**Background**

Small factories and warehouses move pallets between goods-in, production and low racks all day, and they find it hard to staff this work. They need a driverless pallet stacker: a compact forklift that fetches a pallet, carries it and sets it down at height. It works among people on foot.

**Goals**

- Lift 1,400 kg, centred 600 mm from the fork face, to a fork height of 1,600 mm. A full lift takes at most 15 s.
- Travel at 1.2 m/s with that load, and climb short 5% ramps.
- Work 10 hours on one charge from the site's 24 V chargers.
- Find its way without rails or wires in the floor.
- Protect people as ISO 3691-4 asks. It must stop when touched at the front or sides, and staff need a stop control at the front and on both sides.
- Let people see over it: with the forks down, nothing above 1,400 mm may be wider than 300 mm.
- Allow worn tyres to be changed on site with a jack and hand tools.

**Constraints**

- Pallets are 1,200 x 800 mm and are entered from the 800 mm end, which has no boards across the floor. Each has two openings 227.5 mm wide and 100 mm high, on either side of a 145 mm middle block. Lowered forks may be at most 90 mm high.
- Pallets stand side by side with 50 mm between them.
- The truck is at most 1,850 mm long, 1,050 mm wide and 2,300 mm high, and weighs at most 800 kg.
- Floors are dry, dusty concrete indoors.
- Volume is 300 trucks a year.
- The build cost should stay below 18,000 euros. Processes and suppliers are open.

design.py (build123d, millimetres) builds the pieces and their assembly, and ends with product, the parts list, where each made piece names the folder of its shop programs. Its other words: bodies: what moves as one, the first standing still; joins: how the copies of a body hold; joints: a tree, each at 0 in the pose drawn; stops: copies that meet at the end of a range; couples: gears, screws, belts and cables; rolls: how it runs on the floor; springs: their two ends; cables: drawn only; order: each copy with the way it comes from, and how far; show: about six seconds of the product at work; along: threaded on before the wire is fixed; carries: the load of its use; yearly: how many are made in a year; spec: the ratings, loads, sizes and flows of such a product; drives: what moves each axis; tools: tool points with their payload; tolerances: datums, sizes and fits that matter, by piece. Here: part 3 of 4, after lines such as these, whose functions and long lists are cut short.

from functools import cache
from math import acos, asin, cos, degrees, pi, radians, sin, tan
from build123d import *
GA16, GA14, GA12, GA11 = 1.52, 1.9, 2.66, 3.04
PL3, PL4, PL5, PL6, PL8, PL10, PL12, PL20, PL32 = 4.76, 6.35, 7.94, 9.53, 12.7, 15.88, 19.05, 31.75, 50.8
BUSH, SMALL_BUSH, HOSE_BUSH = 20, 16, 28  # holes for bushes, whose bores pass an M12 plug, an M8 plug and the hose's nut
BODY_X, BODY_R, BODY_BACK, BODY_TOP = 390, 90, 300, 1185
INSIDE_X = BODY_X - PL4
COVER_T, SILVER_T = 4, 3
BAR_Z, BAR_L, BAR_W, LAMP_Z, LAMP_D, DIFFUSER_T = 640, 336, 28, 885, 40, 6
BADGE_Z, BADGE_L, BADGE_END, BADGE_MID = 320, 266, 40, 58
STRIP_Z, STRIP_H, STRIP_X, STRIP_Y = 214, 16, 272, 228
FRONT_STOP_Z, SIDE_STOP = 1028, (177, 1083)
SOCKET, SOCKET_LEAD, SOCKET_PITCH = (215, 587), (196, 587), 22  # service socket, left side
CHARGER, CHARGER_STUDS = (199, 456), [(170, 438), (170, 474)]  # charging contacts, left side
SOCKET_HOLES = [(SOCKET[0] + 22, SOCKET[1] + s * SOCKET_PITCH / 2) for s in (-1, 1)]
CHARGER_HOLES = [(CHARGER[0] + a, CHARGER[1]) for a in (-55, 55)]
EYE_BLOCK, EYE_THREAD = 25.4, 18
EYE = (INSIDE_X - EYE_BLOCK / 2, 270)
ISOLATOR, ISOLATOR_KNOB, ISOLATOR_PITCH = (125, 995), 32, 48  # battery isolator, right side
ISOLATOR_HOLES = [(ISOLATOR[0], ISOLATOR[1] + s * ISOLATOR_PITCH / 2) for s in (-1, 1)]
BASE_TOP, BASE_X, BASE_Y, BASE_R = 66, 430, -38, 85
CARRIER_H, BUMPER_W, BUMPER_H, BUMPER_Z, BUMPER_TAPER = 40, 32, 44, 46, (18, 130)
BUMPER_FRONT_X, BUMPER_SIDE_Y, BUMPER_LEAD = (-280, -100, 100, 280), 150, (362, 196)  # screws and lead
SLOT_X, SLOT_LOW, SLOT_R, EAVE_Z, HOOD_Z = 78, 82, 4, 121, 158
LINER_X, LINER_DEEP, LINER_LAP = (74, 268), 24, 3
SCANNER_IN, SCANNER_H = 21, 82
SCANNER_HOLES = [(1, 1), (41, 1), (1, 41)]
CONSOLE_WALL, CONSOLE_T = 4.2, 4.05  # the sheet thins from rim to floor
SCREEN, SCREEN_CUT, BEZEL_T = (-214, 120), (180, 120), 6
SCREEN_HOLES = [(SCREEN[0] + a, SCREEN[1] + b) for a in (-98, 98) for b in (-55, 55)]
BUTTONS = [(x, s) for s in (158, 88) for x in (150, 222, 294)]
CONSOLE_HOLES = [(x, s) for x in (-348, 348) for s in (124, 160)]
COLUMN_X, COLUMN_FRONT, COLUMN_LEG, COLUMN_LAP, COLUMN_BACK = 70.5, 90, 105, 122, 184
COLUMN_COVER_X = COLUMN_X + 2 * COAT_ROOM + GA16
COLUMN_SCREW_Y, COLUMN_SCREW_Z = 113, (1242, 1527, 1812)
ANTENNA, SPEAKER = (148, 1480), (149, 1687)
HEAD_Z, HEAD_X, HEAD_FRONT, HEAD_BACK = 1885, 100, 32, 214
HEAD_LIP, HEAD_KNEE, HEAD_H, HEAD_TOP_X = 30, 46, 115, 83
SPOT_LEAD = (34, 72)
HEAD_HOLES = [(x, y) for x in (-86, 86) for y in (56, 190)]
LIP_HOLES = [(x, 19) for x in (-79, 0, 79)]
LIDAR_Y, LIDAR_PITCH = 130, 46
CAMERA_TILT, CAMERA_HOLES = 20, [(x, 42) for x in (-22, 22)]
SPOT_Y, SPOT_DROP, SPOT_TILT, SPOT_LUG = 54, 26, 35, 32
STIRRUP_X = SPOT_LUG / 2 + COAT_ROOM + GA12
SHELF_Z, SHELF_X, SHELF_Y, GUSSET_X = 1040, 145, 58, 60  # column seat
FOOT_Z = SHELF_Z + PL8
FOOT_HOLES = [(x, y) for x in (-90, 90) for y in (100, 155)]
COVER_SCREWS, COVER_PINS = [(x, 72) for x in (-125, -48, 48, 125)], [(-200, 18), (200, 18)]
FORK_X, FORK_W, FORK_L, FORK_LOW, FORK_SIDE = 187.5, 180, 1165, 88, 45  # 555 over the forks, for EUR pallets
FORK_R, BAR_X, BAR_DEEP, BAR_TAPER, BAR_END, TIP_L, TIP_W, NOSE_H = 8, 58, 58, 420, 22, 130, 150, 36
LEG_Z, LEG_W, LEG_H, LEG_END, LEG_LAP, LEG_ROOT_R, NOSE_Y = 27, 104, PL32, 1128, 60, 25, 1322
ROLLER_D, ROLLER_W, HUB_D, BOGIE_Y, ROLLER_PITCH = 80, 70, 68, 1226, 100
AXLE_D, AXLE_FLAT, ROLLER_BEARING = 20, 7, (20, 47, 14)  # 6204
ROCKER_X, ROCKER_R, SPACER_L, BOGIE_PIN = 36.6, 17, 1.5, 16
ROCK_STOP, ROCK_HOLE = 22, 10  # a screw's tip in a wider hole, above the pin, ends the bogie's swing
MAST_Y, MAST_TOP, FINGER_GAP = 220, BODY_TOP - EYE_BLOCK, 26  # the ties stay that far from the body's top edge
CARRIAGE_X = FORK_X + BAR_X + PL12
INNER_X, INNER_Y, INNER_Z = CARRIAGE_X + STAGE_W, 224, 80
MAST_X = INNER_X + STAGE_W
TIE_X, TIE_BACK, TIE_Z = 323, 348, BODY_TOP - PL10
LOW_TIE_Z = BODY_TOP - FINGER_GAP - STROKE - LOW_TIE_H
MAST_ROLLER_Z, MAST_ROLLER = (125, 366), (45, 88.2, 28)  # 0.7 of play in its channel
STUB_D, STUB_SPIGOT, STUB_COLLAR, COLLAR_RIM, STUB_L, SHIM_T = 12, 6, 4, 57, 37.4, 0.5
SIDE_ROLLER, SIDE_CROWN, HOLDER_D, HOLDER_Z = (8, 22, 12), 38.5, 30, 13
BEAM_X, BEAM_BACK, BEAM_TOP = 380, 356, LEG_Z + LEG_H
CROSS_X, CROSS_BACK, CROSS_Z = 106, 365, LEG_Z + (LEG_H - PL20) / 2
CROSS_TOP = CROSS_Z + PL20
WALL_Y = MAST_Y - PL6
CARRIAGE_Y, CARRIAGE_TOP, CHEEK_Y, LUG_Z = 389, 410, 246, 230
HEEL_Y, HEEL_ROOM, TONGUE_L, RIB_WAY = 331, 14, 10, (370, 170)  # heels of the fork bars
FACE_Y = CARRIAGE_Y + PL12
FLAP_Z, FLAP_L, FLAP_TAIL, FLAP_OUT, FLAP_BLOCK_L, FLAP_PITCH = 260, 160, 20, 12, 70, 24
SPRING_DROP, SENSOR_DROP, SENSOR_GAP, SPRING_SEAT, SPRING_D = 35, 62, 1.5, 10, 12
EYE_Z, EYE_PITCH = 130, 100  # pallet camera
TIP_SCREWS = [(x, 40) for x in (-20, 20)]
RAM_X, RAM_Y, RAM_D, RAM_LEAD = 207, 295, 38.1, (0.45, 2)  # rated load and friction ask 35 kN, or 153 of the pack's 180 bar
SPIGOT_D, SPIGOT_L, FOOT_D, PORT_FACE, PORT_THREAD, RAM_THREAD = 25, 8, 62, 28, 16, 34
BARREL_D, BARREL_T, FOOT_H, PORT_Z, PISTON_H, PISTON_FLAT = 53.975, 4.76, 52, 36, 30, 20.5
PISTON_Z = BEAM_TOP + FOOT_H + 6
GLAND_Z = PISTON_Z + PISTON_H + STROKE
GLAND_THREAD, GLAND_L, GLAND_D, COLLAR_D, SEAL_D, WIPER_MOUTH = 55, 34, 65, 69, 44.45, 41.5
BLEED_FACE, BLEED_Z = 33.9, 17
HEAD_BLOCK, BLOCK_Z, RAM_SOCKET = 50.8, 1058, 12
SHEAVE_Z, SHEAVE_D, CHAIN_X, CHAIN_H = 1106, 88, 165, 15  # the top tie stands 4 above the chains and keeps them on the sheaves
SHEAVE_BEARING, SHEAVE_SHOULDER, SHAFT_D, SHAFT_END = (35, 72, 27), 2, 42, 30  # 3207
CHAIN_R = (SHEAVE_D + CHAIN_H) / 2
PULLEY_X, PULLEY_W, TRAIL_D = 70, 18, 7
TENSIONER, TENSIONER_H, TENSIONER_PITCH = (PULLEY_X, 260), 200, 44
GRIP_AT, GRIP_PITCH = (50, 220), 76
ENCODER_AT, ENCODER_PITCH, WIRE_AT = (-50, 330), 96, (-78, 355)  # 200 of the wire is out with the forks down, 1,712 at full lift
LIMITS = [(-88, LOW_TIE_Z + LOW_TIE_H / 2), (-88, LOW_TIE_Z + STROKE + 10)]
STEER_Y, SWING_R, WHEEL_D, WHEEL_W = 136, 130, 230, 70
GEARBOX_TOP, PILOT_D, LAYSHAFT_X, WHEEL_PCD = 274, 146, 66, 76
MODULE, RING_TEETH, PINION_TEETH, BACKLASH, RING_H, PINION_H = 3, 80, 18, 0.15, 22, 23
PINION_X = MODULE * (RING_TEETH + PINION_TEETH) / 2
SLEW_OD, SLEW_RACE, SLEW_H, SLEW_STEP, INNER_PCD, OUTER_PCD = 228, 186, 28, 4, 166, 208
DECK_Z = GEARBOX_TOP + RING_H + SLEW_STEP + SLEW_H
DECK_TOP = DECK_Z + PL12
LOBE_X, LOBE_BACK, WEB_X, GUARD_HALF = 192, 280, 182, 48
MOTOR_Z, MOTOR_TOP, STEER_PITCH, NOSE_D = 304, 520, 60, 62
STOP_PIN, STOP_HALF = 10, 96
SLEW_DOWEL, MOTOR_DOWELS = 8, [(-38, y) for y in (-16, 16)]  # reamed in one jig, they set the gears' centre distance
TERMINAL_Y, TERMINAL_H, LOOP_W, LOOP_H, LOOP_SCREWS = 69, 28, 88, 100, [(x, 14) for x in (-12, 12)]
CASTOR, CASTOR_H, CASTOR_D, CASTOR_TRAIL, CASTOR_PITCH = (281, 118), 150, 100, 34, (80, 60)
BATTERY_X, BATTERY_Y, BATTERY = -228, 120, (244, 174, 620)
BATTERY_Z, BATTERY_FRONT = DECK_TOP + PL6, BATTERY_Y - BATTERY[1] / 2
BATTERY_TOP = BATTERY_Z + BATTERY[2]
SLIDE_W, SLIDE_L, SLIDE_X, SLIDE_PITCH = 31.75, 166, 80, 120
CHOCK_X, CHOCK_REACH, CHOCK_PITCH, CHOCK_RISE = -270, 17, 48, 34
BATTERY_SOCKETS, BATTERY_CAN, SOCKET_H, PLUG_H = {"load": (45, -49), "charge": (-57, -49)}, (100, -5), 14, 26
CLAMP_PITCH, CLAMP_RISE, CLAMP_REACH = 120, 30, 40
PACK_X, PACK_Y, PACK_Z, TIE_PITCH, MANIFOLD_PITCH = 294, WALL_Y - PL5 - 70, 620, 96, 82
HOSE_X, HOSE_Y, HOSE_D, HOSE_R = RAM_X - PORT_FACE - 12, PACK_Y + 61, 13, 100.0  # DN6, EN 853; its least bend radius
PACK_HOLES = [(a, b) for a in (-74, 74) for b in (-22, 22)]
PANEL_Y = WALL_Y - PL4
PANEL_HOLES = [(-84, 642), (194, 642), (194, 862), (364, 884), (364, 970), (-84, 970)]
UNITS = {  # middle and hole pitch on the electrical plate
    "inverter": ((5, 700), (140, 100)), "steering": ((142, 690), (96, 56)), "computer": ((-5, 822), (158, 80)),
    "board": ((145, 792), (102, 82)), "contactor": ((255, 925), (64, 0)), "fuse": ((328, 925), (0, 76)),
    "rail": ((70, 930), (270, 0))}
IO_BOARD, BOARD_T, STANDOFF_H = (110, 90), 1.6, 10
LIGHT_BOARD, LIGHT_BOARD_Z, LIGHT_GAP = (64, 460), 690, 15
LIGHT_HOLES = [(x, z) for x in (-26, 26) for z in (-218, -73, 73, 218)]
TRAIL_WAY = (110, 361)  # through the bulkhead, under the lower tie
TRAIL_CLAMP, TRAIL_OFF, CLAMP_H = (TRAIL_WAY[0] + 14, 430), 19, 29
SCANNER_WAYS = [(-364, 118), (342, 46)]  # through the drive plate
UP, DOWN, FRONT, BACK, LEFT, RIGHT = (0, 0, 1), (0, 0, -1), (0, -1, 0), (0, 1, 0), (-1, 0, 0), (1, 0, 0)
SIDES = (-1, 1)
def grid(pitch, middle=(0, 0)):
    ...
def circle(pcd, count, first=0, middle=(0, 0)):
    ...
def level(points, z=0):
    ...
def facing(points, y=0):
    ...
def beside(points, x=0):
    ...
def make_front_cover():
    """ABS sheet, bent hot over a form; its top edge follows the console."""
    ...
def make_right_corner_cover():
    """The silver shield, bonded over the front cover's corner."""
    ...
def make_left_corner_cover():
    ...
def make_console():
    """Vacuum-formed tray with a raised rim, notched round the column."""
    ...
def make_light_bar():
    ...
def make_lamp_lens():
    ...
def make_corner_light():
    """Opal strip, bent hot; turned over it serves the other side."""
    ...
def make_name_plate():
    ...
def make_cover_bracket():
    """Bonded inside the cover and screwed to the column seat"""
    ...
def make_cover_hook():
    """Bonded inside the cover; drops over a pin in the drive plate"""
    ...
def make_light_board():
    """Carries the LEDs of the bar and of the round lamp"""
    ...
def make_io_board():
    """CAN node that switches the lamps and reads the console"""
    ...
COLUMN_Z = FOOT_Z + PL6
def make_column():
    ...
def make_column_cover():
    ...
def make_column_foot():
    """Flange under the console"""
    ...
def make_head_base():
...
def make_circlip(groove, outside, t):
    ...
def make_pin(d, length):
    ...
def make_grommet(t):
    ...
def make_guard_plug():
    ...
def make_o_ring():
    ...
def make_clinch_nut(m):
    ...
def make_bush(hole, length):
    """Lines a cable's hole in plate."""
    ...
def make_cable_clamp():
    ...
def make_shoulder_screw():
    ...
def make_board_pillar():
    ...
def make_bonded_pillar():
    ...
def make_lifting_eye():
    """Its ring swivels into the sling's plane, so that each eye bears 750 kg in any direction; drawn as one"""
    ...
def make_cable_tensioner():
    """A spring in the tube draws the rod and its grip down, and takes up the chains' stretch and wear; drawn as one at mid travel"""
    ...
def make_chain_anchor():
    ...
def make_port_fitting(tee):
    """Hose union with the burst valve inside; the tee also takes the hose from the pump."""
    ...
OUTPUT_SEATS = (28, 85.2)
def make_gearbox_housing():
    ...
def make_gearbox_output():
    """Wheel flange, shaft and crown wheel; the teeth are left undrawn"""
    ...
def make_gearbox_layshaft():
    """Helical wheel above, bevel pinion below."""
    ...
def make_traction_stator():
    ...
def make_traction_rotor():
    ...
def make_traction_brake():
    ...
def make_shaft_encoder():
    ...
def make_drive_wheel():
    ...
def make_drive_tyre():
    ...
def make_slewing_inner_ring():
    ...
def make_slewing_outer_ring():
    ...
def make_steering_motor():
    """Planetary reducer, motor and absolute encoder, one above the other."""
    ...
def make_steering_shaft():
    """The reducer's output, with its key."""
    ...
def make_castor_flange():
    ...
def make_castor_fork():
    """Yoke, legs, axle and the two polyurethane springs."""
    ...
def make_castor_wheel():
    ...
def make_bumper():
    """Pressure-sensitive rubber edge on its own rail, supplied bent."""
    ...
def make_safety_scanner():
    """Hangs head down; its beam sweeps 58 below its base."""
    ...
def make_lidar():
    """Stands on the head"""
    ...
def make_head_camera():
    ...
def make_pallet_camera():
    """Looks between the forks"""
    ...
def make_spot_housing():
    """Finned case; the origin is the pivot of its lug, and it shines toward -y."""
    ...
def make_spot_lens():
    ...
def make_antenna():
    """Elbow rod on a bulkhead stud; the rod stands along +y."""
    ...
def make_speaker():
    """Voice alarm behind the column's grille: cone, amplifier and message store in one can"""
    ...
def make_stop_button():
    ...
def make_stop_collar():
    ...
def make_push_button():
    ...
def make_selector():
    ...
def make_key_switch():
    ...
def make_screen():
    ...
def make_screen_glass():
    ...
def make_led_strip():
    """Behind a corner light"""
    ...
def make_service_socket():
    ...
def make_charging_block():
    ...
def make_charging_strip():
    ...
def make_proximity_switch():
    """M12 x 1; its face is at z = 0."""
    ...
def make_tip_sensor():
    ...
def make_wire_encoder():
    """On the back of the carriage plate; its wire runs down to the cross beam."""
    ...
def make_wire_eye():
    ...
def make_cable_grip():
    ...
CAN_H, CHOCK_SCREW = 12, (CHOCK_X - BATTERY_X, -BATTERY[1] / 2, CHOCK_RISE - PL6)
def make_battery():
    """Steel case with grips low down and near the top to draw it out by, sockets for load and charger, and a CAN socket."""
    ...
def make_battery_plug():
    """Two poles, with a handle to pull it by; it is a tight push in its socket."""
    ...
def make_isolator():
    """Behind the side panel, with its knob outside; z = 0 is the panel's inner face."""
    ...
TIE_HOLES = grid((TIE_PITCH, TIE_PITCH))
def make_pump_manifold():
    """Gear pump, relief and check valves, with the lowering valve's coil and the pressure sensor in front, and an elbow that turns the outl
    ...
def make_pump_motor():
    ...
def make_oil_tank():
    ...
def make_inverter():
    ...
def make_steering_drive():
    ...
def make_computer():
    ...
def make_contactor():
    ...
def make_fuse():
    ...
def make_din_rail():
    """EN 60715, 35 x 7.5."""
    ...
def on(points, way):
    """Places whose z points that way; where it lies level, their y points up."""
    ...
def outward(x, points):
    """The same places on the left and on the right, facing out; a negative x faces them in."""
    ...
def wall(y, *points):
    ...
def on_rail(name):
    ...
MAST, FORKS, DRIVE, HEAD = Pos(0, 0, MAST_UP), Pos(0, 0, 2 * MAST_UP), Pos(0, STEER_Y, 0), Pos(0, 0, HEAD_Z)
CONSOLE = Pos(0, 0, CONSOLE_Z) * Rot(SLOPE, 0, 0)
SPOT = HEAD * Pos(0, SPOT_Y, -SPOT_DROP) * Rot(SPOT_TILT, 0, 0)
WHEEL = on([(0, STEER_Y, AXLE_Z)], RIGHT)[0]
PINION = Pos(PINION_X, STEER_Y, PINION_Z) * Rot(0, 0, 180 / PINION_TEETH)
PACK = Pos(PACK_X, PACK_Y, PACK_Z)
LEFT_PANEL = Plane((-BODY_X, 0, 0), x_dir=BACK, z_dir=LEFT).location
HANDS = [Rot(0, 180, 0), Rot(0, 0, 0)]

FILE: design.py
HOODS = [Pos(-BODY_X, 0, HOOD_Z), Pos(BODY_X, 0, HOOD_Z) * Rot(0, 0, 90)]
INWARD = [Rot(0, 0, 0), Rot(0, 0, 180)]
RAMS = [Pos(s * RAM_X, RAM_Y) * turn for s, turn in zip(SIDES, INWARD)]
SHEAVES = [MAST * at for at in outward(CHAIN_X, [(RAM_Y, SHEAVE_Z)])]
SHAFT = MAST * on([(0, RAM_Y, SHEAVE_Z)], RIGHT)[0]
STUBS = [MAST * at for at in outward(INNER_X, roller_seats(OUTER_MID))] + [FORKS * at for at in outward(CARRIAGE_X, roller_seats(INNER_MID))]
SIDE_ROLLERS = [at * Pos(0, 0, SIDE_AXIS) * Rot(0, 90, 0) for at in STUBS]
BOGIES = outward(FORK_X, [(BOGIE_Y, ROLLER_D / 2)])
ROLLERS = outward(FORK_X, grid((ROLLER_PITCH, 0), (BOGIE_Y, ROLLER_D / 2)))
CASTORS = [Pos(s * CASTOR[0], CASTOR[1]) for s in SIDES]
TIPS = [FORKS * Pos(s * FORK_X, FACE_Y + FORK_L - TIP_L, FORK_LOW) for s in SIDES]
PIVOTS = [FORKS * Pos(s * FORK_X, FACE_Y + FLAP_PIVOT, FLAP_Z) for s in SIDES]
FLAPS = [at * Rot(FLAP_OUT, 0, 0) for at in PIVOTS]
ANCHORS = ([Pos(s * CHAIN_X, RAM_Y - CHAIN_R, DECK_TOP) for s in SIDES]
           + [FORKS * Pos(s * CHAIN_X, RAM_Y + CHAIN_R, LUG_Z + PL12) for s in SIDES])
STOPS = wall(0, (0, FRONT_STOP_Z)) + outward(BODY_X, [SIDE_STOP])
KNOBS = [CONSOLE * Pos(x, s, CONSOLE_T) for x, s in BUTTONS]
SWITCHES = wall(MAST_Y + 1.5, *LIMITS) + [FORKS * at for at in wall(FACE_Y + SWITCH_FACE, *SENSOR_AT)]
ENCODER = FORKS * wall(CARRIAGE_Y, ENCODER_AT)[0]
LOOP = wall(STEER_Y - TERMINAL_Y, (0, MOTOR_TOP))[0]
MAIN_SWITCH = on(beside([ISOLATOR], INSIDE_X), RIGHT)[0]
PLUGS = {name: Pos(BATTERY_X + x, BATTERY_Y + y, BATTERY_TOP + SOCKET_H) for name, (x, y) in BATTERY_SOCKETS.items()}
LIGHT_POSTS = [(x, LIGHT_BOARD_Z + z) for x, z in LIGHT_HOLES]
RAIL_Z, FLIP = UNITS["rail"][0][1], Rot(180, 0, 0)
BLEEDS = [at * Pos(BLEED_FACE, 0, COLLAR_Z + BLEED_Z) * Rot(0, 90, 0) for at in RAMS]
PORTS = [at * Pos(PORT_FACE, 0, BEAM_TOP + PORT_Z) * Rot(0, 90, 0) * Rot(0, 0, 135) for at in RAMS]
BUSHES = wall(WALL_Y, TRAIL_WAY) + on(level(SCANNER_WAYS, DECK_TOP), UP)
SMALL_BUSHES = (on([(BASE_X, BUMPER_LEAD[1], BUMPER_Z)], LEFT)
                + [FORKS * at for at in outward(FORK_X - BAR_X, [RIB_WAY]) + wall(CARRIAGE_Y, *HEEL_WAYS)])
CLINCH_SEATS = (outward(GA11 - COLUMN_X, [(COLUMN_SCREW_Y, z) for z in COLUMN_SCREW_Z])
                + [HEAD * at for at in on(facing(LIP_HOLES, HEAD_FRONT + GA11 + GA12), BACK) + on(level(HEAD_HOLES, GA11 + GA14), UP)])
M3X6, M3X20, M4X6, M4X8, M4X10, M4X12, M5X6, M5X12, M5X35, M6X12, M6X14, M6X16, M6X25, M6X30, M6X45, M8X16, M8X20, M8X55, M10X20, M10X35, M12X35 = [
    ("ISO4762", m, n) for m, lengths in {3: (6, 20), 4: (6, 8, 10, 12), 5: (6, 12, 35), 6: (12, 14, 16, 25, 30, 45), 8: (16, 20, 55), 10: (20, 35), 12: (35,)}.items() for n in lengths]

if __name__ == "__main__":
    assembly = Compound(children=[
        Pos(0, 0, CROSS_Z) * make_cross_beam(),  # Cross beam-1
        Pos(0, 0, LEG_Z) * make_left_leg(),  # Left leg-1
        Pos(0, 0, LEG_Z) * make_right_leg(),  # Right leg-1
        *[Pos(s * FORK_X + k * (LEG_W - PL5) / 2, 0) * make_roller_cheek() for s in SIDES for k in SIDES],  # Roller cheek
        *[Pos(s * FORK_X, NOSE_Y, LEG_Z) * make_leg_nose() for s in SIDES],  # Leg nose
        Pos(0, 0, BASE_TOP - PL4) * make_base_plate(),  # Base plate-1
        make_bumper_carrier(),  # Bumper carrier-1
        *[Pos(s * MAST_X, OUTER_MID, BEAM_TOP) * Rot(0, 0, 90 * s) * make_outer_channel() for s in SIDES],  # Outer channel
        Pos(0, STEER_Y, CROSS_TOP) * Rot(0, 0, 90 - GUARD_HALF) * make_wheel_guard(),  # Wheel guard-1
        Pos(0, MAST_Y) * make_bulkhead(),  # Bulkhead-1
        *[Pos(s * (WEB_X + PL5 / 2), 0) * make_drive_web() for s in SIDES],  # Drive web
        *[Pos(0, 0, CASTOR_H + PL10 / 2) * hand * make_castor_plate() for hand in HANDS],  # Castor plate
        Pos(0, 0, DECK_Z) * make_drive_plate(),  # Drive plate-1
        make_skirt(),  # Skirt-1
        *[at * make_scanner_hood() for at in HOODS],  # Scanner hood
        *[Pos(x, 0) * make_slot_liner() for x in (-LINER_X[1], LINER_X[0])],  # Slot liner
        Pos(-BODY_X, 0) * make_left_side_panel(),  # Left side panel-1
        Pos(INSIDE_X, 0) * make_right_side_panel(),  # Right side panel-1
        *[Pos(s * EYE[0], (MAST_Y + BODY_BACK) / 2, BODY_TOP - EYE_BLOCK / 2) * make_eye_block() for s in SIDES],  # Eye block
        Pos(0, 0, BODY_TOP - PL8) * make_top_plate(),  # Top plate-1
        Pos(0, 0, SHELF_Z) * make_column_seat(),  # Column seat-1
        *[Pos(s * GUSSET_X, WALL_Y, SHELF_Z) * make_seat_gusset() for s in SIDES],  # Seat gusset
        *[CONSOLE * Pos(0, 0, -PL4 / 2) * hand * make_console_lug() for hand in HANDS],  # Console lug
        *[Pos(s * EYE[0], EYE[1], BODY_TOP) * make_lifting_eye() for s in SIDES],  # Lifting eye
        Pos(*BUMPER_LEAD, BASE_TOP - PL4) * make_grommet(PL4),  # Base grommet-1
        on([(0, STEER_Y + GUARD_R + PL3, CROSS_TOP + KEY_WAY_Z)], BACK)[0] * make_guard_plug(),  # Guard plug-1
        *[at * make_bush(BUSH, 9) for at in BUSHES],  # Cable bush
        Pos(HOSE_X, HOSE_Y, DECK_TOP) * make_bush(HOSE_BUSH, 9),  # Hose bush-1
        *[at * make_bush(SMALL_BUSH, 4.5) for at in SMALL_BUSHES],  # Small cable bush
        make_bumper(),  # Bumper-1
        *[on([p], tuple(-v for v in way))[0] * make_screw(*M6X12) for p, way in BUMPER_SCREWS],  # Bumper screw

        *[at * make_roller_hub() for at in ROLLERS],  # Roller hub
        *[at * make_roller_tyre() for at in ROLLERS],  # Roller tyre
        *[at * Pos(0, 0, ROLLER_BEARING[2] - ROLLER_W / 2) * make_roller_sleeve() for at in ROLLERS],  # Roller sleeve
        *[at * Pos(0, 0, z) * make_bearing(*ROLLER_BEARING, "inner") for at in ROLLERS for z in (-ROLLER_W / 2, ROLLER_W / 2 - ROLLER_BEARING[2])],  # Roller bearing inner ring
        *[at * Pos(0, 0, z) * make_bearing(*ROLLER_BEARING, "outer") for at in ROLLERS for z in (-ROLLER_W / 2, ROLLER_W / 2 - ROLLER_BEARING[2])],  # Roller bearing outer ring
        *[at * Pos(0, 0, z) * make_ring(20.1, 28, SPACER_L) for at in ROLLERS for z in (-ROLLER_W / 2 - SPACER_L, ROLLER_W / 2)],  # Roller spacer
        *[at * make_roller_axle() for at in ROLLERS],  # Roller axle
        *[at * Pos(0, 0, s * (ROCKER_X + PL4 / 2)) * make_rocker() for at in BOGIES for s in SIDES],  # Rocker
        *[at * Pos(0, 0, z) * make_ring(16.1, 22, 1) for at in BOGIES for z in (PL5 - LEG_W / 2, LEG_W / 2 - PL5 - 1)],  # Bogie washer
        *[at * Pos(0, 0, LEG_W / 2) * FLIP * make_bogie_pin() for at in BOGIES],  # Bogie pin
        *[at * Pos(0, 0, LEG_W / 2 - PIN_GROOVE - 0.05) * FLIP * make_circlip(15.2, 21, 1) for at in BOGIES],  # Bogie circlip
        *[Pos(s * FORK_X, 0) * at * make_screw("ISO7380", 6, 14) for s in SIDES for at in outward(LEG_W / 2, [(BOGIE_Y, ROLLER_D / 2 + ROCK_STOP)])],  # Bogie stop screw
        *[at * make_castor_flange() for at in CASTORS],  # Castor flange
        *[at * make_castor_fork() for at in CASTORS],  # Castor fork
        *[at * on([(0, CASTOR_TRAIL, CASTOR_D / 2)], RIGHT)[0] * make_castor_wheel() for at in CASTORS],  # Castor wheel
        *[at * hole * make_screw(*M8X20) for at in CASTORS for hole in on(level(grid(CASTOR_PITCH), CASTOR_H - 6), DOWN)],  # Castor bolt

        DRIVE * make_gearbox_housing(),  # Gearbox housing-1

        *[WHEEL * Pos(0, 0, z) * make_ring(40.06, 68, 15) for z in OUTPUT_SEATS],  # Output bearing
        WHEEL * make_gearbox_output(),  # Gearbox output-1
        DRIVE * Pos(LAYSHAFT_X, 0) * make_gearbox_layshaft(),  # Gearbox layshaft-1
        DRIVE * make_traction_stator(),  # Traction motor stator-1
        DRIVE * make_traction_rotor(),  # Traction motor rotor-1
        DRIVE * Pos(0, 0, MOTOR_TOP) * make_traction_brake(),  # Traction brake-1
        DRIVE * Pos(0, 0, MOTOR_TOP + 44) * make_shaft_encoder(),  # Traction encoder-1
        LOOP * make_loop_bracket(),  # Loop bracket-1
        *[LOOP * Pos(x, z, GA12) * make_screw(*M4X10) for x, z in LOOP_SCREWS],  # Loop bracket screw
        WHEEL * make_drive_wheel(),  # Drive wheel-1
        WHEEL * make_drive_tyre(),  # Drive tyre-1
        *[WHEEL * at * make_screw(*M10X20) for at in on(level(circle(WHEEL_PCD, 5), 2), DOWN)],  # Wheel bolt
        DRIVE * Pos(0, 0, GEARBOX_TOP) * make_ring_gear(),  # Ring gear-1
        DRIVE * Pos(0, 0, GEARBOX_TOP + RING_H) * make_slewing_inner_ring(),  # Slewing inner ring-1
        DRIVE * Pos(0, 0, GEARBOX_TOP + RING_H) * make_slewing_outer_ring(),  # Slewing outer ring-1
        *[DRIVE * Pos(x, y, DECK_Z - SLEW_STEP - 6) * make_screw(*M8X55) for x, y in circle(INNER_PCD, 6)],  # Ring gear bolt
        DRIVE * Pos(0, -INNER_PCD / 2, DECK_Z - SLEW_STEP - 18) * make_pin(STOP_PIN, 36),  # Steering stop pin-1
        *[Pos(x, y, DECK_TOP) * make_screw(*M10X35) for x, y in SLEW_BOLTS],  # Slewing bolt
        *[Pos(x, y, DECK_Z - 12) * make_pin(SLEW_DOWEL, 24) for x, y in SLEW_PINS],  # Slewing dowel
        *[Pos(x, y, DECK_TOP - 16) * make_pin(6, 24) for x, y in MOTOR_PINS],  # Motor dowel
        Pos(PINION_X, STEER_Y, DECK_TOP) * make_steering_motor(),  # Steering motor-1
        PINION * make_steering_shaft(),  # Steering shaft-1
        PINION * make_steering_pinion(),  # Steering pinion-1
        PINION * FLIP * make_ring(6.6, 22, 2),  # Pinion washer-1
        PINION * Pos(0, 0, -2) * FLIP * make_screw(*M6X16),  # Pinion screw-1
        *[Pos(x, y, DECK_TOP + 10) * make_screw(*M6X25) for x, y in STEER_BOLTS],  # Steering motor screw

        MAST * Pos(-INNER_X, INNER_MID, INNER_Z) * Rot(0, 0, -90) * make_left_inner_channel(),  # Left inner channel-1
        MAST * Pos(INNER_X, INNER_MID, INNER_Z) * Rot(0, 0, 90) * make_right_inner_channel(),  # Right inner channel-1
        MAST * Pos(0, 0, TIE_Z) * make_top_tie(),  # Top tie-1
        MAST * wall(INNER_Y + PL6, (0, LOW_TIE_Z))[0] * make_lower_tie(),  # Lower tie-1
        *[at * make_roller_stub() for at in STUBS],  # Roller stub
        *[at * Pos(0, 0, STUB_COLLAR) * make_bearing(*MAST_ROLLER, "inner") for at in STUBS],  # Mast roller inner ring
        *[at * Pos(0, 0, STUB_COLLAR) * make_bearing(*MAST_ROLLER, "outer") for at in STUBS],  # Mast roller
        *[at * Pos(0, 0, GROOVE_Z + 0.05) * make_circlip(GROOVE_D, 53, 1.75) for at in STUBS],  # Stub circlip
        *[at * Pos(0, 0, HOLDER_Z - SHIM_T) * make_ring(20, 28, SHIM_T) for at in STUBS],  # Holder shim
        *[at * make_side_roller_holder() for at in STUBS],  # Side roller holder
        *[at * Pos(0, 0, -SIDE_ROLLER[2] / 2) * make_ring(SIDE_ROLLER[0] + 0.06, *SIDE_ROLLER[1:]) for at in SIDE_ROLLERS],  # Side roller
        *[at * Pos(0, 0, BEAM_TOP) * make_cylinder_foot() for at in RAMS],  # Cylinder foot
        *[at * Pos(0, 0, BARREL_Z) * make_cylinder_barrel() for at in RAMS],  # Cylinder barrel
        *[at * Pos(0, 0, COLLAR_Z) * make_cylinder_collar() for at in RAMS],  # Cylinder collar
        *[at * Pos(0, 0, GLAND_Z) * make_gland() for at in RAMS],  # Gland
        *[at * Pos(0, 0, GLAND_Z + SEAL_Z + 0.5) * make_ring(RAM_D - 0.8, SEAL_D + 0.2, 5) for at in RAMS],  # Rod seal
        *[at * Pos(0, 0, GLAND_Z + WIPER_Z + 0.4) * make_wiper() for at in RAMS],  # Wiper
        *[at * Pos(0, 0, GLAND_Z + ORING_Z) * make_o_ring() for at in RAMS],  # Gland O-ring
        PORTS[0] * make_port_fitting(False),  # Port fitting-1
        PORTS[1] * make_port_fitting(True),  # Port tee-1
        *[at * make_ring(5.2, 9, 1) for at in BLEEDS],  # Bleed washer
        *[at * Pos(0, 0, 1) * make_screw(*M5X6) for at in BLEEDS],  # Bleed screw
        *[at * Pos(0, 0, LEG_Z) * FLIP * make_screw("ISO10642", 12, 60) for at in RAMS],  # Cylinder foot bolt
        *[MAST * at * Pos(0, 0, RAM_Z - 4) * make_ram() for at in RAMS],  # Ram
        *[MAST * at * Pos(0, 0, PISTON_Z) * make_guide_piston() for at in RAMS],  # Guide piston
        *[MAST * at * Pos(0, 0, PISTON_Z + 13) * FLIP * make_screw(*M12X35) for at in RAMS],  # Piston bolt
        *[MAST * at * Pos(0, 0, BLOCK_Z) * make_ram_head() for at in RAMS],  # Ram head
        *[MAST * at * Pos(0, 0, BODY_TOP) * make_screw("ISO10642", 12, 140) for at in RAMS],  # Ram bolt
        SHAFT * make_sheave_shaft(),  # Sheave shaft-1
        *[at * FLIP * make_sheave() for at in SHEAVES],  # Sheave
        *[at * Pos(0, 0, SEAT_X - CHAIN_X) * make_bearing(*SHEAVE_BEARING, "inner") for at in SHEAVES],  # Sheave bearing inner ring
        *[at * Pos(0, 0, SEAT_X - CHAIN_X) * make_bearing(*SHEAVE_BEARING, "outer") for at in SHEAVES],  # Sheave bearing outer ring
        *[at * Pos(0, 0, CHAIN_X - SEAT_X) * make_ring(35.1, 45, 3) for at in SHEAVES],  # Sheave shim
        SHAFT * Pos(0, 0, PULLEY_X) * make_cable_pulley(),  # Cable pulley-1
        *[SHAFT * Pos(0, 0, z + 0.05) * make_circlip(39.5, 50, 1.75) for z in PULLEY_GROOVES],  # Pulley circlip
        *[at * make_chain_anchor() for at in ANCHORS],  # Chain anchor
        *[at * make_nut("M12") for at in ANCHORS],  # Anchor lock nut
        *[at * Pos(0, 0, -PL12) * FLIP * make_nut("M12") for at in ANCHORS],  # Anchor nut
        Pos(*TENSIONER, DECK_TOP) * make_cable_tensioner(),  # Cable tensioner-1
        *[Pos(x, y, DECK_TOP + 4) * make_screw(*M5X12) for x, y in TENSIONER_HOLES],  # Tensioner screw
        ENCODER * make_wire_encoder(),  # Height encoder-1
        *[FORKS * at * make_screw(*M5X12) for at in wall(CARRIAGE_Y - 4, *ENCODER_HOLES)],  # Height encoder screw
        Pos(*WIRE_AT, CROSS_TOP) * make_wire_eye(),  # Wire end-1
        *[at * make_proximity_switch() for at in SWITCHES[:2]],  # Proximity switch
        *[at * make_proximity_switch() for at in SWITCHES[2:]],  # Pallet switch
        *[at * make_nut("M12 thin") for at in wall(WALL_Y, *LIMITS) + [FORKS * p for p in wall(CARRIAGE_Y, *SENSOR_AT)]],  # Switch lock nut

        FORKS * Pos(0, CARRIAGE_Y) * make_carriage_plate(),  # Carriage plate-1
        *[FORKS * Pos(s * (CARRIAGE_X - PL12 / 2), 0) * make_carriage_cheek() for s in SIDES],  # Carriage cheek
        *[at * Pos(0, 0, -PL12) * make_chain_lug() for at in ANCHORS[2:]],  # Chain lug
        *[FORKS * Pos(s * FORK_X, FACE_Y, FORK_LOW) * make_fork() for s in SIDES],  # Fork
        *[FORKS * Pos(s * (FORK_X - BAR_X - PL12 / 2), 0) * make_fork_bar() for s in SIDES],  # Fork bar
        *[at * make_fork_tip() for at in TIPS],  # Fork tip
        *[at * Pos(0, 0, -PL4) * make_fork_nose() for at in TIPS],  # Fork nose
        *[at * Pos(0, 0, -PL4) * make_sensor_plate() for at in TIPS],  # Sensor plate
        *[at * Pos(x, y) * make_screw("ISO10642", 5, 12) for at in TIPS for x, y in TIP_SCREWS],  # Sensor plate screw
        *[at * Pos(0, 0, -2 * PL4) * seat * make_tip_sensor() for at in TIPS for seat in TIP_SEATS],  # Tip sensor
        *[at * Pos(x, y, -2 * PL4 - 17) * FLIP * make_screw(*M3X20) for at in TIPS for x, y in TIP_HOLES],  # Tip sensor screw
        *[at * make_flap_block() for at in PIVOTS],  # Flap block
        *[FORKS * at * make_screw(*M6X30) for at in wall(CARRIAGE_Y, *FLAP_HOLES)],  # Flap block screw
        *[at * make_pallet_flap() for at in FLAPS],  # Pallet flap
        *[at * wall(FLAP_WEB - GA12, (0, -LOCATOR_DROP))[0] * make_clinch_nut(5) for at in FLAPS],  # Spring locator
        *[at * end * make_shoulder_screw() for at in PIVOTS for end in outward(FLAP_BLOCK_L / 2 + 4, [(0, 0)])],  # Flap pivot screw
        *[FORKS * at * make_flap_spring() for at in on(facing(SPRING_AT, FACE_Y - SPRING_SEAT), BACK)],  # Flap spring
        FORKS * wall(CARRIAGE_Y, (0, EYE_Z))[0] * make_pallet_camera(),  # Pallet camera-1
        FORKS * wall(CARRIAGE_Y, GRIP_AT)[0] * make_cable_grip(),  # Carriage junction box-1
        *[FORKS * at * make_screw(*M4X12) for at in wall(CARRIAGE_Y - 4, *grid((EYE_PITCH, 0), (0, EYE_Z)), *grid((GRIP_PITCH, 0), GRIP_AT))],  # Carriage screw

        PACK * make_pump_manifold(),  # Pump manifold-1
        PACK * make_pump_motor(),  # Pump motor-1
        PACK * make_oil_tank(),  # Oil tank-1
        *[PACK * Pos(x, y, 44) * make_screw("ISO4762", 6, 90) for x, y in TIE_HOLES],  # Pack tie screw
        wall(WALL_Y, (PACK_X, PACK_Z))[0] * make_pack_plate(),  # Pack plate-1
        *[at * make_screw("ISO10642", 8, 20) for at in on(facing(grid((MANIFOLD_PITCH, 0), (PACK_X, PACK_Z)), WALL_Y), BACK)],  # Manifold screw
        *[at * make_screw(*M8X16) for at in wall(WALL_Y - PL5, *[(PACK_X + a, PACK_Z + b) for a, b in PACK_HOLES])],  # Pack plate bolt
        wall(WALL_Y)[0] * make_electrical_plate(),  # Electrical plate-1
        *[at * make_screw(*M6X14) for at in wall(PANEL_Y, *PANEL_HOLES)],  # Electrical plate screw
        wall(PANEL_Y, UNITS["inverter"][0])[0] * make_inverter(),  # Traction inverter-1
        wall(PANEL_Y, UNITS["steering"][0])[0] * make_steering_drive(),  # Steering drive-1
        wall(PANEL_Y, UNITS["computer"][0])[0] * make_computer(),  # Computer-1
        wall(PANEL_Y, UNITS["contactor"][0])[0] * make_contactor(),  # Main contactor-1
        wall(PANEL_Y, UNITS["fuse"][0])[0] * make_fuse(),  # Main fuse-1
        *[at * make_screw(*M4X10) for at in wall(PANEL_Y - 4, *unit_holes("inverter", "steering", "computer", "contactor", "fuse"))],  # Unit screw
        wall(PANEL_Y, UNITS["rail"][0])[0] * make_din_rail(),  # DIN rail-1
        *[at * make_screw(*M4X6) for at in wall(PANEL_Y - 1, *unit_holes("rail"))],  # Rail screw
        on_rail("safety"),  # Safety controller-1
        on_rail("converter"),  # Converter-1
        on_rail("radio"),  # Radio-1
        on_rail("relay"),  # Holding relay-1
        on_rail("control fuse"),  # Control fuse-1
        on_rail("breaker"),  # Steering breaker-1
        on_rail("precharge"),  # Precharge relay-1
        MAIN_SWITCH * make_isolator(),  # Battery isolator-1
        *[at * make_screw("ISO7380", 5, 12) for at in on(beside(ISOLATOR_HOLES, BODY_X), RIGHT)],  # Isolator screw
        wall(WALL_Y, TRAIL_CLAMP)[0] * make_cable_clamp(),  # Cable clamp-1
        wall(WALL_Y - CLAMP_H, TRAIL_CLAMP)[0] * make_screw(*M5X35),  # Cable clamp screw-1
        *[at * make_board_pillar() for at in wall(PANEL_Y, *unit_holes("board"))],  # Board pillar
        wall(PANEL_Y - STANDOFF_H, UNITS["board"][0])[0] * make_io_board(),  # IO board-1
        *[at * make_screw(*M3X6) for at in wall(PANEL_Y - STANDOFF_H - BOARD_T, *unit_holes("board"))],  # IO board screw
        *[Pos(BATTERY_X + s * SLIDE_X, BATTERY_Y, DECK_TOP) * make_battery_slide() for s in SIDES],  # Battery slide
        *[Pos(x, y, BATTERY_Z - SLIDE_SINK) * make_screw("ISO10642", 5, 20) for x, y in SLIDE_HOLES],  # Slide screw
        Pos(BATTERY_X, BATTERY_Y, BATTERY_Z) * make_battery(),  # Battery-1
        *[at * make_battery_plug() for at in PLUGS.values()],  # Battery plug
        Pos(CHOCK_X, BATTERY_FRONT, DECK_TOP) * INWARD[1] * make_battery_chock(),  # Battery chock-1
        *[at * make_screw(*M6X12) for at in on(level(CHOCK_HOLES, DECK_TOP + GA11), UP) + wall(BATTERY_FRONT - GA11, (CHOCK_X, DECK_TOP + CHOCK_RISE))],  # Chock screw
        Pos(BATTERY_X, WALL_Y, BATTERY_TOP) * INWARD[1] * make_battery_clamp(),  # Battery clamp-1
        *[at * make_screw(*M6X12) for at in wall(WALL_Y - GA11, *CLAMP_HOLES)],  # Clamp screw
        *[Pos(x, y, BATTERY_TOP + GA11) * make_screw(*M6X12) for x, y in grid((CLAMP_PITCH / 2, 0), (BATTERY_X, WALL_Y - CLAMP_REACH))],  # Battery screw
        LEFT_PANEL * Pos(CHARGER[0], -CHARGER[1]) * make_charging_block(),  # Charging block-1
        *[LEFT_PANEL * Pos(CHARGER[0], -z) * make_charging_strip() for _, z in CHARGER_STUDS],  # Charging strip
        *[at * make_screw("ISO7380", 4, 10) for at in on(beside(CHARGER_HOLES, -BODY_X - 5), LEFT)],  # Charging block screw
        LEFT_PANEL * Pos(SOCKET[0], -SOCKET[1]) * make_service_socket(),  # Service socket-1
        *[at * make_screw("ISO7380", 4, 8) for at in on(beside(SOCKET_HOLES, -BODY_X - 3), LEFT)],  # Socket screw
        *[at * Pos(SCANNER_IN, SCANNER_IN, -GA12) * make_safety_scanner() for at in HOODS],  # Safety scanner
        *[at * Pos(a, b) * make_screw("ISO7380", 4, 10) for at in HOODS for a, b in SCANNER_HOLES],  # Scanner screw
        *[Pos(0, 0, STRIP_Z) * hand * make_corner_light() for hand in HANDS],  # Corner light
        *[Pos(0, 0, STRIP_Z) * hand * make_led_strip() for hand in HANDS],  # LED strip

        Pos(0, 0, FOOT_Z) * make_column_foot(),  # Column foot-1
        make_column(),  # Column-1
        *[Pos(x, y, COLUMN_Z) * make_screw(*M8X20) for x, y in FOOT_HOLES],  # Column bolt
        *[at * make_clinch_nut(4) for at in CLINCH_SEATS],  # Clinch nut
        make_column_cover(),  # Column cover-1
        *[at * make_screw("ISO7380", 4, 8) for at in outward(COLUMN_COVER_X, [(COLUMN_SCREW_Y, z) for z in COLUMN_SCREW_Z])],  # Column cover screw
        *[at * make_antenna() for at in outward(COLUMN_X, [ANTENNA])],  # Antenna
        *[at * make_nut("M6") for at in outward(GA11 - COLUMN_X, [ANTENNA])],  # Antenna nut
        outward(GA11 - COLUMN_X, [SPEAKER])[0] * make_speaker(),  # Speaker-1
        HEAD * make_head_base(),  # Head base-1
        HEAD * Pos(*SPOT_LEAD) * make_grommet(GA11),  # Head grommet-1
        HEAD * make_head_hood(),  # Head hood-1
        *[HEAD * at * make_screw("ISO7380", 4, 8) for at in on(level(HEAD_HOLES), DOWN)],  # Hood screw
        HEAD * Pos(0, LIDAR_Y, HEAD_H) * make_lidar(),  # Navigation lidar-1
        *[HEAD * at * make_screw(*M4X8) for at in on(level(grid((LIDAR_PITCH, LIDAR_PITCH), (0, LIDAR_Y)), HEAD_H - GA14), DOWN)],  # Lidar screw
        HEAD * make_camera_bracket(),  # Camera bracket-1
        HEAD * CAMERA_SEAT * make_head_camera(),  # Obstacle camera-1
        *[HEAD * CAMERA_SEAT * at * make_screw(*M4X8) for at in on(level(CAMERA_HOLES, -GA12), DOWN)],  # Camera screw
        *[HEAD * at * make_screw("ISO7380", 4, 8) for at in wall(HEAD_FRONT, *LIP_HOLES)],  # Lip screw
        HEAD * Pos(0, SPOT_Y) * make_spot_bracket(),  # Spot bracket-1
        HEAD * Pos(0, SPOT_Y, -GA12) * FLIP * make_screw(*M6X16),  # Spot bracket screw-1
        SPOT * make_spot_housing(),  # Spot light-1
        SPOT * make_spot_lens(),  # Spot lens-1
        SPOT * outward(STIRRUP_X, [(0, 0)])[0] * make_screw(*M6X45),  # Spot pivot bolt-1
        *[at * make_nut("M6 lock") for at in (HEAD * Pos(0, SPOT_Y, GA11), SPOT * outward(STIRRUP_X, [(0, 0)])[1])],  # Spot nut

        make_front_cover(),  # Front cover-1
        make_left_corner_cover(),  # Left corner cover-1
        make_right_corner_cover(),  # Right corner cover-1
        wall(COVER_T, (0, BAR_Z))[0] * make_light_bar(),  # Light bar-1
        wall(COVER_T, (0, LAMP_Z))[0] * make_lamp_lens(),  # Lamp lens-1
        wall(0, (0, BADGE_Z))[0] * make_name_plate(),  # Name plate-1
        *[at * make_bonded_pillar() for at in on(facing(LIGHT_POSTS, COVER_T), BACK)],  # Bonded pillar
        wall(COVER_T + LIGHT_GAP + BOARD_T, (0, LIGHT_BOARD_Z))[0] * make_light_board(),  # Light board-1
        *[at * make_screw(*M3X6) for at in on(facing(LIGHT_POSTS, COVER_T + LIGHT_GAP + BOARD_T), BACK)],  # Light board screw
        *[Pos(x, COVER_T, FOOT_Z) * make_cover_bracket() for x, _ in COVER_SCREWS],  # Cover bracket
        *[Pos(x, y, FOOT_Z + GA12) * make_screw(*M6X12) for x, y in COVER_SCREWS],  # Cover screw
        *[Pos(x, COVER_T, DECK_TOP) * make_cover_hook() for x, _ in COVER_PINS],  # Cover hook
        *[Pos(x, y, DECK_TOP - 16) * make_pin(6, 24) for x, y in COVER_PINS],  # Cover pin
        *[at * make_stop_collar() for at in STOPS],  # Stop collar
        *[at * Pos(0, 0, 2) * make_stop_button() for at in STOPS],  # Emergency stop button
        CONSOLE * make_console(),  # Console-1
        *[CONSOLE * Pos(x, s, CONSOLE_T) * make_ring(5.3, 15, 1.2) for x, s in CONSOLE_HOLES],  # Console washer
        *[CONSOLE * Pos(x, s, CONSOLE_T + 1.2) * make_screw("ISO7380", 5, 12) for x, s in CONSOLE_HOLES],  # Console screw
        CONSOLE * Pos(*SCREEN, CONSOLE_T) * make_screen(),  # Touchscreen-1
        CONSOLE * Pos(*SCREEN, CONSOLE_T) * make_screen_glass(),  # Screen glass-1
        *[CONSOLE * Pos(x, s, CONSOLE_T + BEZEL_T) * make_screw("ISO7380", 3, 16) for x, s in SCREEN_HOLES],  # Screen screw
        *[CONSOLE * at * make_ring(3.2, 7, 0.5) for at in on(level(SCREEN_HOLES), DOWN)],  # Screen washer
        *[CONSOLE * at * make_nut("M3 lock") for at in on(level(SCREEN_HOLES, -0.5), DOWN)],  # Screen nut
        KNOBS[0] * make_push_button(),  # Horn button-1
        KNOBS[2] * make_push_button(),  # Reset button-1
        KNOBS[4] * make_push_button(),  # Start button-1
        *[KNOBS[k] * make_selector() for k in (1, 3)],  # Selector
        KNOBS[5] * make_key_switch(),  # Key switch-1
        *[at * Pos(0, 0, -t) * FLIP * make_nut("M22") for at, t in zip(STOPS + KNOBS, [COVER_T, PL4, PL4] + 6 * [CONSOLE_T])],  # Ring nut
    ])


# ---------------------------------------------------------------- pieces
S235, S355, DC01, ALLOY = "mild steel S235", "structural steel S355", "steel DC01", "alloy steel 42CrMo4"
GREY, BLACK, ZINC, STEEL = "#3a3a46 paint", "#1c1c22 paint", "zinc steel", "steel"
DARK, SILVER, GLOW = "#34344a paint", "#c4c3cc paint", "#19b4ff plastic"


def made(material, finish, *names, **more):
    return {name: {"folder": name.lower().replace(" ", "_"), "material": material, "finish": finish, **more} for name in names}


def bought(what, *names, **more):
    return {name: {"bought": what, **more} for name in names}


def unit(what, name, finish, grams, material=None, threads=(), **more):
    """A bought unit, or one part of it."""
    return bought(what, name, finish=finish, grams=grams, **({"material": material} if material else {}), **({"threads": list(threads)} if threads else {}), **more)


def thread(d, pitch, points, way, length, male=False):
    return [{"male": male, "d": d, "pitch": pitch, "from": list(p), "to": list(Vector(p) + Vector(way) * length)} for p in points]


ORIGIN = [(0, 0, 0)]
BARREL_THREAD = thread(22, 1.5, ORIGIN, DOWN, 26, True)
DRIVE_UNIT = "vertical drive unit: 24 V 1.5 kW induction motor, helical-bevel gearbox 25:1, spring-applied brake 16 N m, two-channel incremental safety encoder"
STEER_UNIT = "steering servo motor 24 V 400 W with planetary gearbox 50:1 and two-channel absolute safety encoder"
POWER_PACK = "hydraulic power pack 24 V 3 kW, 8.3 L/min at 180 bar, with relief, check and proportional lowering valves and pressure sensor"
CASTOR_UNIT, SLEWING = "sprung swivel castor 100 mm, polyurethane, 300 kg", "sealed four-point slewing ring bearing 146 x 228"
MAST_BEARING, SIDE_UNIT = "sealed full-complement mast roller bearing 45 x 88.2 x 28", "side thrust needle roller 22 x 12 in its 30 mm holder"
LOAD_ROLLER = "load roller 80 x 70, polyurethane 93 Shore A cast and bonded on a steel hub, 450 kg"
PIECES = {
    **made(S355, GREY, "Cross beam", "Left leg", "Right leg", "Roller cheek", "Leg nose", "Base plate", "Outer channel", "Bulkhead", "Drive web", "Castor plate", "Drive plate",
           "Eye block", "Top plate", "Column seat", "Seat gusset"),
    **made(S235, GREY, "Bumper carrier", "Wheel guard", "Skirt", "Scanner hood", "Slot liner", "Left side panel", "Right side panel", "Console lug"),
    **made(S355, BLACK, "Left inner channel", "Right inner channel", "Top tie", "Lower tie"),
    **made(S355, STEEL, "Roller stub"),
    **made(S355, "blackened steel", "Rocker"),
    **made(S355, "#55555a paint", "Carriage plate", "Carriage cheek", "Chain lug", "Fork", "Fork bar", "Fork tip"),  # the forks are S355MC, which bends to one thickness

    **made(S235, "#55555a paint", "Fork nose"),
    **made(S355, BLACK, "Cylinder foot", "Cylinder barrel", "Cylinder collar"),
    **made(S235, DARK, "Column", "Column foot", "Head base"),
    **made(DC01, DARK, "Column cover", "Head hood", "Camera bracket", "Spot bracket"),
    **made(DC01, ZINC, "Pallet flap", "Battery clamp", "Battery chock", "Loop bracket", "Cover bracket", "Cover hook"),
    **made(S235, ZINC, "Sensor plate", "Pack plate", "Roller sleeve", "Flap block"),
    **made(ALLOY, "blackened steel", "Roller axle", "Bogie pin", "Sheave shaft", "Sheave", "Ring gear", "Steering pinion"),
    **made("steel C45", "blackened steel", "Ram head"),
    **made("hardened shaft steel", "chrome", "Ram"),
    **made("ductile iron", "blackened steel", "Gland"),
    **made("phosphor bronze", "bronze", "Guide piston"),
    **made("acetal (POM)", "white plastic", "Battery slide", "Cable pulley"),
    **made("spring steel", STEEL, "Flap spring"),
    **made("aluminium 5052-H32", "aluminium", "Electrical plate", "Name plate"),
    **made("ABS", DARK, "Front cover", "Console"),
    **made("ABS", SILVER, "Left corner cover", "Right corner cover"),
    **made("acrylic", GLOW, "Light bar", "Lamp lens", "Corner light"),
    **made("FR4", "green", "IO board", "Light board"),

    **unit(DRIVE_UNIT, "Gearbox housing", "#2c4a70 paint", 17000, "cast iron", thread(8, 1.25, level(circle(INNER_PCD, 6), GEARBOX_TOP), DOWN, 13)),
    **unit(DRIVE_UNIT, "Output bearing", STEEL, 270),
    **unit(DRIVE_UNIT, "Gearbox output", STEEL, 2400, threads=thread(10, 1.5, level(circle(WHEEL_PCD, 5), 12), UP, 13.8)),
    **unit(DRIVE_UNIT, "Gearbox layshaft", STEEL, 1250),
    **unit(DRIVE_UNIT, "Traction motor stator", "aluminium", 10500, threads=thread(4, 0.7, [(x, -TERMINAL_Y, MOTOR_TOP + z) for x, z in LOOP_SCREWS], BACK, 9)),
    **unit(DRIVE_UNIT, "Traction motor rotor", STEEL, 5200),
    **unit(DRIVE_UNIT, "Traction brake", ZINC, 2300),
    **unit(DRIVE_UNIT, "Traction encoder", "black plastic", 200),
    **unit("drive wheel 230 x 70, polyurethane on cast iron", "Drive wheel", BLACK, 4200, "cast iron"),
    **unit("drive wheel 230 x 70, polyurethane on cast iron", "Drive tyre", "#b04a52 plastic", 1000, "polyurethane"),
    **unit(SLEWING, "Slewing inner ring", STEEL, 2200),
    **unit(SLEWING, "Slewing outer ring", STEEL, 2800, threads=thread(10, 1.5, level(circle(OUTER_PCD, 6, 30), SLEW_STEP + SLEW_H), DOWN, 22)),
    **unit(STEER_UNIT, "Steering motor", BLACK, 4200),
    **unit(STEER_UNIT, "Steering shaft", STEEL, 350, threads=thread(6, 1, [(0, 0, 0.5)], UP, 17.5)),
    **unit(CASTOR_UNIT, "Castor flange", ZINC, 700),
    **unit(CASTOR_UNIT, "Castor fork", ZINC, 1300),  # its springs give, and keep the load on the drive wheel; drawn rigid
    **unit(CASTOR_UNIT, "Castor wheel", "#b04a52 plastic", 900),
    **unit(POWER_PACK, "Pump manifold", "aluminium", 4500, threads=thread(8, 1.25, facing(grid((MANIFOLD_PITCH, 0)), 70), FRONT, 16)),
    **unit(POWER_PACK, "Pump motor", BLACK, 10000),
    **unit(POWER_PACK, "Oil tank", "#e8e2c8 plastic", 3600, threads=thread(6, 1, level(TIE_HOLES, -34), DOWN, 15)),
    **unit("sealed ball bearing 6204-2RS, 20 x 47 x 14", "Roller bearing inner ring", STEEL, 34),
    **unit("sealed ball bearing 6204-2RS, 20 x 47 x 14", "Roller bearing outer ring", STEEL, 72),
    **unit(LOAD_ROLLER, "Roller hub", STEEL, 1200, S235),
    **unit(LOAD_ROLLER, "Roller tyre", "#b04a52 plastic", 115, "polyurethane"),
    **unit("support washer DIN 988 20 x 28 x 1.5", "Roller spacer", STEEL, 3.5),
    **unit("shim washer DIN 988 16 x 22 x 1", "Bogie washer", STEEL, 1.4),
    **unit("circlip DIN 471 16 x 1", "Bogie circlip", "blackened steel", 1, "spring steel", flexible=True),
    **unit(MAST_BEARING, "Mast roller inner ring", STEEL, 245),
    **unit(MAST_BEARING, "Mast roller", STEEL, 700),
    **unit(SIDE_UNIT, "Side roller holder", STEEL, 88),
    **unit(SIDE_UNIT, "Side roller", STEEL, 30),
    **unit("double-row ball bearing 3207-2RS, 35 x 72 x 27", "Sheave bearing inner ring", STEEL, 150),
    **unit("double-row ball bearing 3207-2RS, 35 x 72 x 27", "Sheave bearing outer ring", STEEL, 300),
    **unit("support washer DIN 988 35 x 45 x 3", "Sheave shim", STEEL, 15),
    **unit("shim washer DIN 988 20 x 28 x 0.5", "Holder shim", STEEL, 1),
    **unit("washer DIN 9021 M5", "Console washer", "blackened steel", 1.5),
    **unit("copper sealing washer DIN 7603 5 x 9 x 1", "Bleed washer", "copper", 0.4, "copper"),
    **unit("hardened dowel pin ISO 8734 10 x 36", "Steering stop pin", STEEL, 22, "bearing steel 100Cr6"),
    **unit("ribbed push-in cable bush for a 20 mm hole", "Cable bush", "black plastic", 1, "PA6"),
    **unit("ribbed push-in cable bush for a 16 mm hole", "Small cable bush", "black plastic", 0.6, "PA6"),
    **unit("ribbed push-in cable bush for a 28 mm hole", "Hose bush", "black plastic", 2, "PA6"),
    **unit("spring cable tensioner 40 N, 80 mm travel, with grip for a 7 mm cable", "Cable tensioner", ZINC, 220),
    **unit("block clamp for a 7 mm cable", "Cable clamp", "black plastic", 12, "PA6"),
    **unit("washer DIN 440 M6", "Pinion washer", ZINC, 5),
    **unit("rubber grommet for a 16 mm hole in 6 mm plate", "Base grommet", "black rubber", 1, "rubber CR"),
    **unit("rubber blanking grommet for a 25 mm hole in 5 mm plate", "Guard plug", "black rubber", 3, "rubber CR"),
    **unit("rubber grommet for a 16 mm hole in 3 mm sheet", "Head grommet", "black rubber", 1, "rubber CR"),
    **unit("circlip DIN 471 45 x 1.75", "Stub circlip", "blackened steel", 7.5, "spring steel", flexible=True),
    **unit("circlip DIN 471 42 x 1.75", "Pulley circlip", "blackened steel", 7, "spring steel", flexible=True),
    **unit("rod seal 38.1 x 44.45 x 5, NBR", "Rod seal", "black rubber", 4, "rubber NBR"),
    **unit("lip wiper seal 38.1 x 44.45 x 8, NBR", "Wiper", "black rubber", 2, "rubber NBR"),
    **bought("ORING 53x2", "Gland O-ring", material="rubber NBR"),
    **unit("straight hose fitting M14 x 1.5 with port seal and burst valve", "Port fitting", ZINC, 90, threads=thread(14, 1.5, ORIGIN, DOWN, 12, True)),
    **unit("swivel tee M14 x 1.5 with port seal and burst valve", "Port tee", ZINC, 110, threads=thread(14, 1.5, ORIGIN, DOWN, 12, True)),
    **unit("leaf chain anchor bolt M12 for BL523", "Chain anchor", "blackened steel", 120, threads=thread(12, 1.75, [(0, 0, 22)], DOWN, 58, True)),
    **unit("swivel lifting eye bolt M12, grade 10, 750 kg in any direction", "Lifting eye", ZINC, 190, threads=thread(12, 1.75, ORIGIN, DOWN, EYE_THREAD, True)),
    **unit("shoulder screw 6 x 4, M5", "Flap pivot screw", "blackened steel", 6, threads=thread(5, 0.8, [(0, 0, -4)], DOWN, 9.5, True)),
    **unit("hexagon pillar M3 x 10, male and female", "Board pillar", "brass", 2, threads=thread(3, 0.5, ORIGIN, DOWN, 4.5, True) + thread(3, 0.5, [(0, 0, STANDOFF_H)], DOWN, 7)),
    **unit("bonding standoff M3 x 15", "Bonded pillar", ZINC, 6, threads=thread(3, 0.5, [(0, 0, LIGHT_GAP)], DOWN, 8)),
    **unit("ring nut M22 x 1.5", "Ring nut", ZINC, 5, threads=thread(22, 1.5, ORIGIN, UP, 4)),
    **unit("top-hat rail EN 60715 35 x 7.5", "DIN rail", ZINC, 90),
    **unit("LiFePO4 battery 24 V 180 Ah with BMS, protection, thermistor, 400 A load fuse and 125 A charge fuse", "Battery", BLACK, 58000,
           threads=thread(6, 1, level(grid((CLAMP_PITCH / 2, 0), (0, WALL_Y - CLAMP_REACH - BATTERY_Y)), BATTERY[2]), DOWN, 12) + thread(6, 1, [CHOCK_SCREW], BACK, 12)),
    **unit("two-pole battery plug 320 A with handle, EN 1175", "Battery plug", "#606068 plastic", 320),
    **unit("battery isolator switch 24 V 300 A, 500 A peak, lockable", "Battery isolator", "#b02020 plastic", 380, threads=thread(5, 0.8, level(grid((0, ISOLATOR_PITCH))), DOWN, 10)),
    **unit("precharge relay 24 V with 10 ohm resistor, rail clip", "Precharge relay", "grey plastic", 90),
    **unit("combined inverter 24 V, CAN: AC traction 200 A, DC pump 200 A, brake and valve outputs", "Traction inverter", "black plastic", 1300),
    **unit("servo drive 24 V 50 A, CAN", "Steering drive", "aluminium", 400),
    **unit("fanless industrial computer 24 V 30 W with inertial sensor", "Computer", "aluminium", 1300),
    **unit("main contactor 24 V 300 A, 600 A peak, with feedback contact", "Main contactor", "black plastic", 650),
    **unit("slow fuse 300 A in its holder", "Main fuse", "black plastic", 180),
    **unit("two-channel safety controller 24 V with speed and position monitoring, rail clip", "Safety controller", "#e8c020 plastic", 450),
    **unit("isolated DC converter 24 V to 24 V 240 W, rail clip", "Converter", "aluminium", 700),
    **unit("Wi-Fi client and Ethernet switch 24 V with two antenna sockets, rail clip", "Radio", "#506070 plastic", 350),
    **unit("holding relay with timer 24 V 16 A, rail clip", "Holding relay", "grey plastic", 80),
    **unit("fuse terminal 10 A, rail clip", "Control fuse", "grey plastic", 50),
    **unit("DC circuit breaker 50 A, rail clip", "Steering breaker", "grey plastic", 120),
    **unit("charging contact pair 24 V 100 A", "Charging block", "black plastic", 90),
    **unit("charging contact pair 24 V 100 A", "Charging strip", "#c9c4b0 paint", 85, "copper"),
    **unit("service socket with dust cap, for the hand controller", "Service socket", "#c8c8c8 plastic", 40),
    **unit("pressure-sensitive safety edge, EPDM on aluminium rail, 8.2 kOhm", "Bumper", "#45454f plastic", 1700,
           threads=[t for p, way in BUMPER_SCREWS for t in thread(6, 1, [Vector(p) + Vector(way) * PL3], way, 12)]),
    **unit("safety laser scanner 24 V 6 W, 270 deg", "Safety scanner", "#101014 plastic", 500,
           threads=thread(4, 0.7, [(a - SCANNER_IN, b - SCANNER_IN, 0) for a, b in SCANNER_HOLES], DOWN, 9)),
    **unit("navigation lidar 24 V 8 W, 360 deg", "Navigation lidar", "#101014 plastic", 400, threads=thread(4, 0.7, level(grid((LIDAR_PITCH, LIDAR_PITCH))), UP, 9)),
    **unit("3D obstacle camera 24 V 6 W, 0.2 to 5 m", "Obstacle camera", "#b8bfd0 paint", 300, threads=thread(4, 0.7, level(CAMERA_HOLES), UP, 8)),
    **unit("3D pallet camera 24 V 5 W", "Pallet camera", BLACK, 180),
    **unit("photoelectric distance sensor 24 V", "Tip sensor", "#2050a0 plastic", 20),
    **unit("inductive proximity switch M12 x 1, 24 V, 4 mm range", "Proximity switch", "chrome", 30, threads=thread(12, 1, ORIGIN, UP, 50, True)),
    **unit("inductive proximity switch M12 x 1, 24 V, 8 mm range, non-flush", "Pallet switch", "chrome", 30, threads=thread(12, 1, ORIGIN, UP, 50, True)),
    **unit("draw-wire absolute safety encoder 2 m, CAN", "Height encoder", "aluminium", 520),
    **unit("draw-wire end fitting M5", "Wire end", ZINC, 6, threads=thread(5, 0.8, ORIGIN, DOWN, 10, True)),
    **unit("sensor junction box with cable grip", "Carriage junction box", "black plastic", 90),
    **unit("blue LED spot light 24 V 6 W", "Spot light", DARK, 380, "aluminium"),
    **unit("blue LED spot light 24 V 6 W", "Spot lens", "#dfe4ff plastic", 15),
    **unit("blue LED strip 24 V 3 W", "LED strip", "white plastic", 12),
    **unit("elbow antenna 2.4 and 5 GHz", "Antenna", "black plastic", 30, threads=thread(6, 1, ORIGIN, DOWN, 10, True)),
    **unit("self-contained voice alarm 24 V 5 W with amplifier, stored message and adhesive gasket", "Speaker", "black plastic", 70),
    **unit("touchscreen 7 inch 24 V 7 W", "Touchscreen", "#4a4a68 plastic", 550),
    **unit("touchscreen 7 inch 24 V 7 W", "Screen glass", "#3a55e8 plastic", 30),
    **unit("emergency stop button 22 mm, 40 mm head, two break contacts", "Emergency stop button", "#e02838 plastic", 60, threads=BARREL_THREAD),
    **unit("yellow collar for a 22 mm stop button", "Stop collar", "#f0b020 plastic", 8),
    **unit("push button 22 mm, black", "Horn button", "black plastic", 35, threads=BARREL_THREAD),
    **unit("push button 22 mm, blue, two contacts", "Reset button", "#1060f0 plastic", 35, threads=BARREL_THREAD),
    **unit("lit push button 22 mm, green", "Start button", "#c0f5dc plastic", 35, threads=BARREL_THREAD),
    **unit("selector switch 22 mm, two contacts", "Selector", "chrome", 45, threads=BARREL_THREAD),
    **unit("key switch 22 mm", "Key switch", "#30303a plastic", 55, threads=BARREL_THREAD),

    **bought("ISO4762 M3x6", "IO board screw", "Light board screw"), **bought("ISO4762 M3x20", "Tip sensor screw"),
    **bought("ISO4762 M4x6", "Rail screw"), **bought("ISO4762 M4x8", "Lidar screw", "Camera screw"), **bought("ISO4762 M4x10", "Unit screw", "Loop bracket screw"),
    **bought("ISO4762 M4x12", "Carriage screw"),
    **bought("ISO4762 M5x6", "Bleed screw"), **bought("ISO4762 M5x12", "Height encoder screw", "Tensioner screw"), **bought("ISO4762 M5x35", "Cable clamp screw"),
    **bought("ISO4762 M6x12", "Bumper screw", "Clamp screw", "Battery screw", "Chock screw", "Cover screw"), **bought("ISO4762 M6x14", "Electrical plate screw"),
    **bought("ISO4762 M6x16", "Pinion screw", "Spot bracket screw"), **bought("ISO4762 M6x25", "Steering motor screw"), **bought("ISO4762 M6x45", "Spot pivot bolt"),
    **bought("ISO4762 M6x30", "Flap block screw"), **bought("ISO4762 M6x90", "Pack tie screw"),
    **bought("ISO4762 M8x16", "Pack plate bolt"), **bought("ISO4762 M8x20", "Castor bolt", "Column bolt"), **bought("ISO4762 M8x55", "Ring gear bolt"),
    **bought("ISO4762 M10x20", "Wheel bolt"), **bought("ISO4762 M10x35", "Slewing bolt"),
    **bought("ISO4762 M12x35", "Piston bolt"), **bought("ISO10642 M12x60", "Cylinder foot bolt"),
    **bought("ISO7380 M3x16", "Screen screw", finish=ZINC), **bought("ISO7089 M3", "Screen washer"), **bought("ISO10511 M3", "Screen nut"),
    **bought("ISO7380 M4x8", "Socket screw", "Column cover screw", "Hood screw", "Lip screw", finish=ZINC), **bought("ISO7380 M4x10", "Charging block screw", "Scanner screw"),
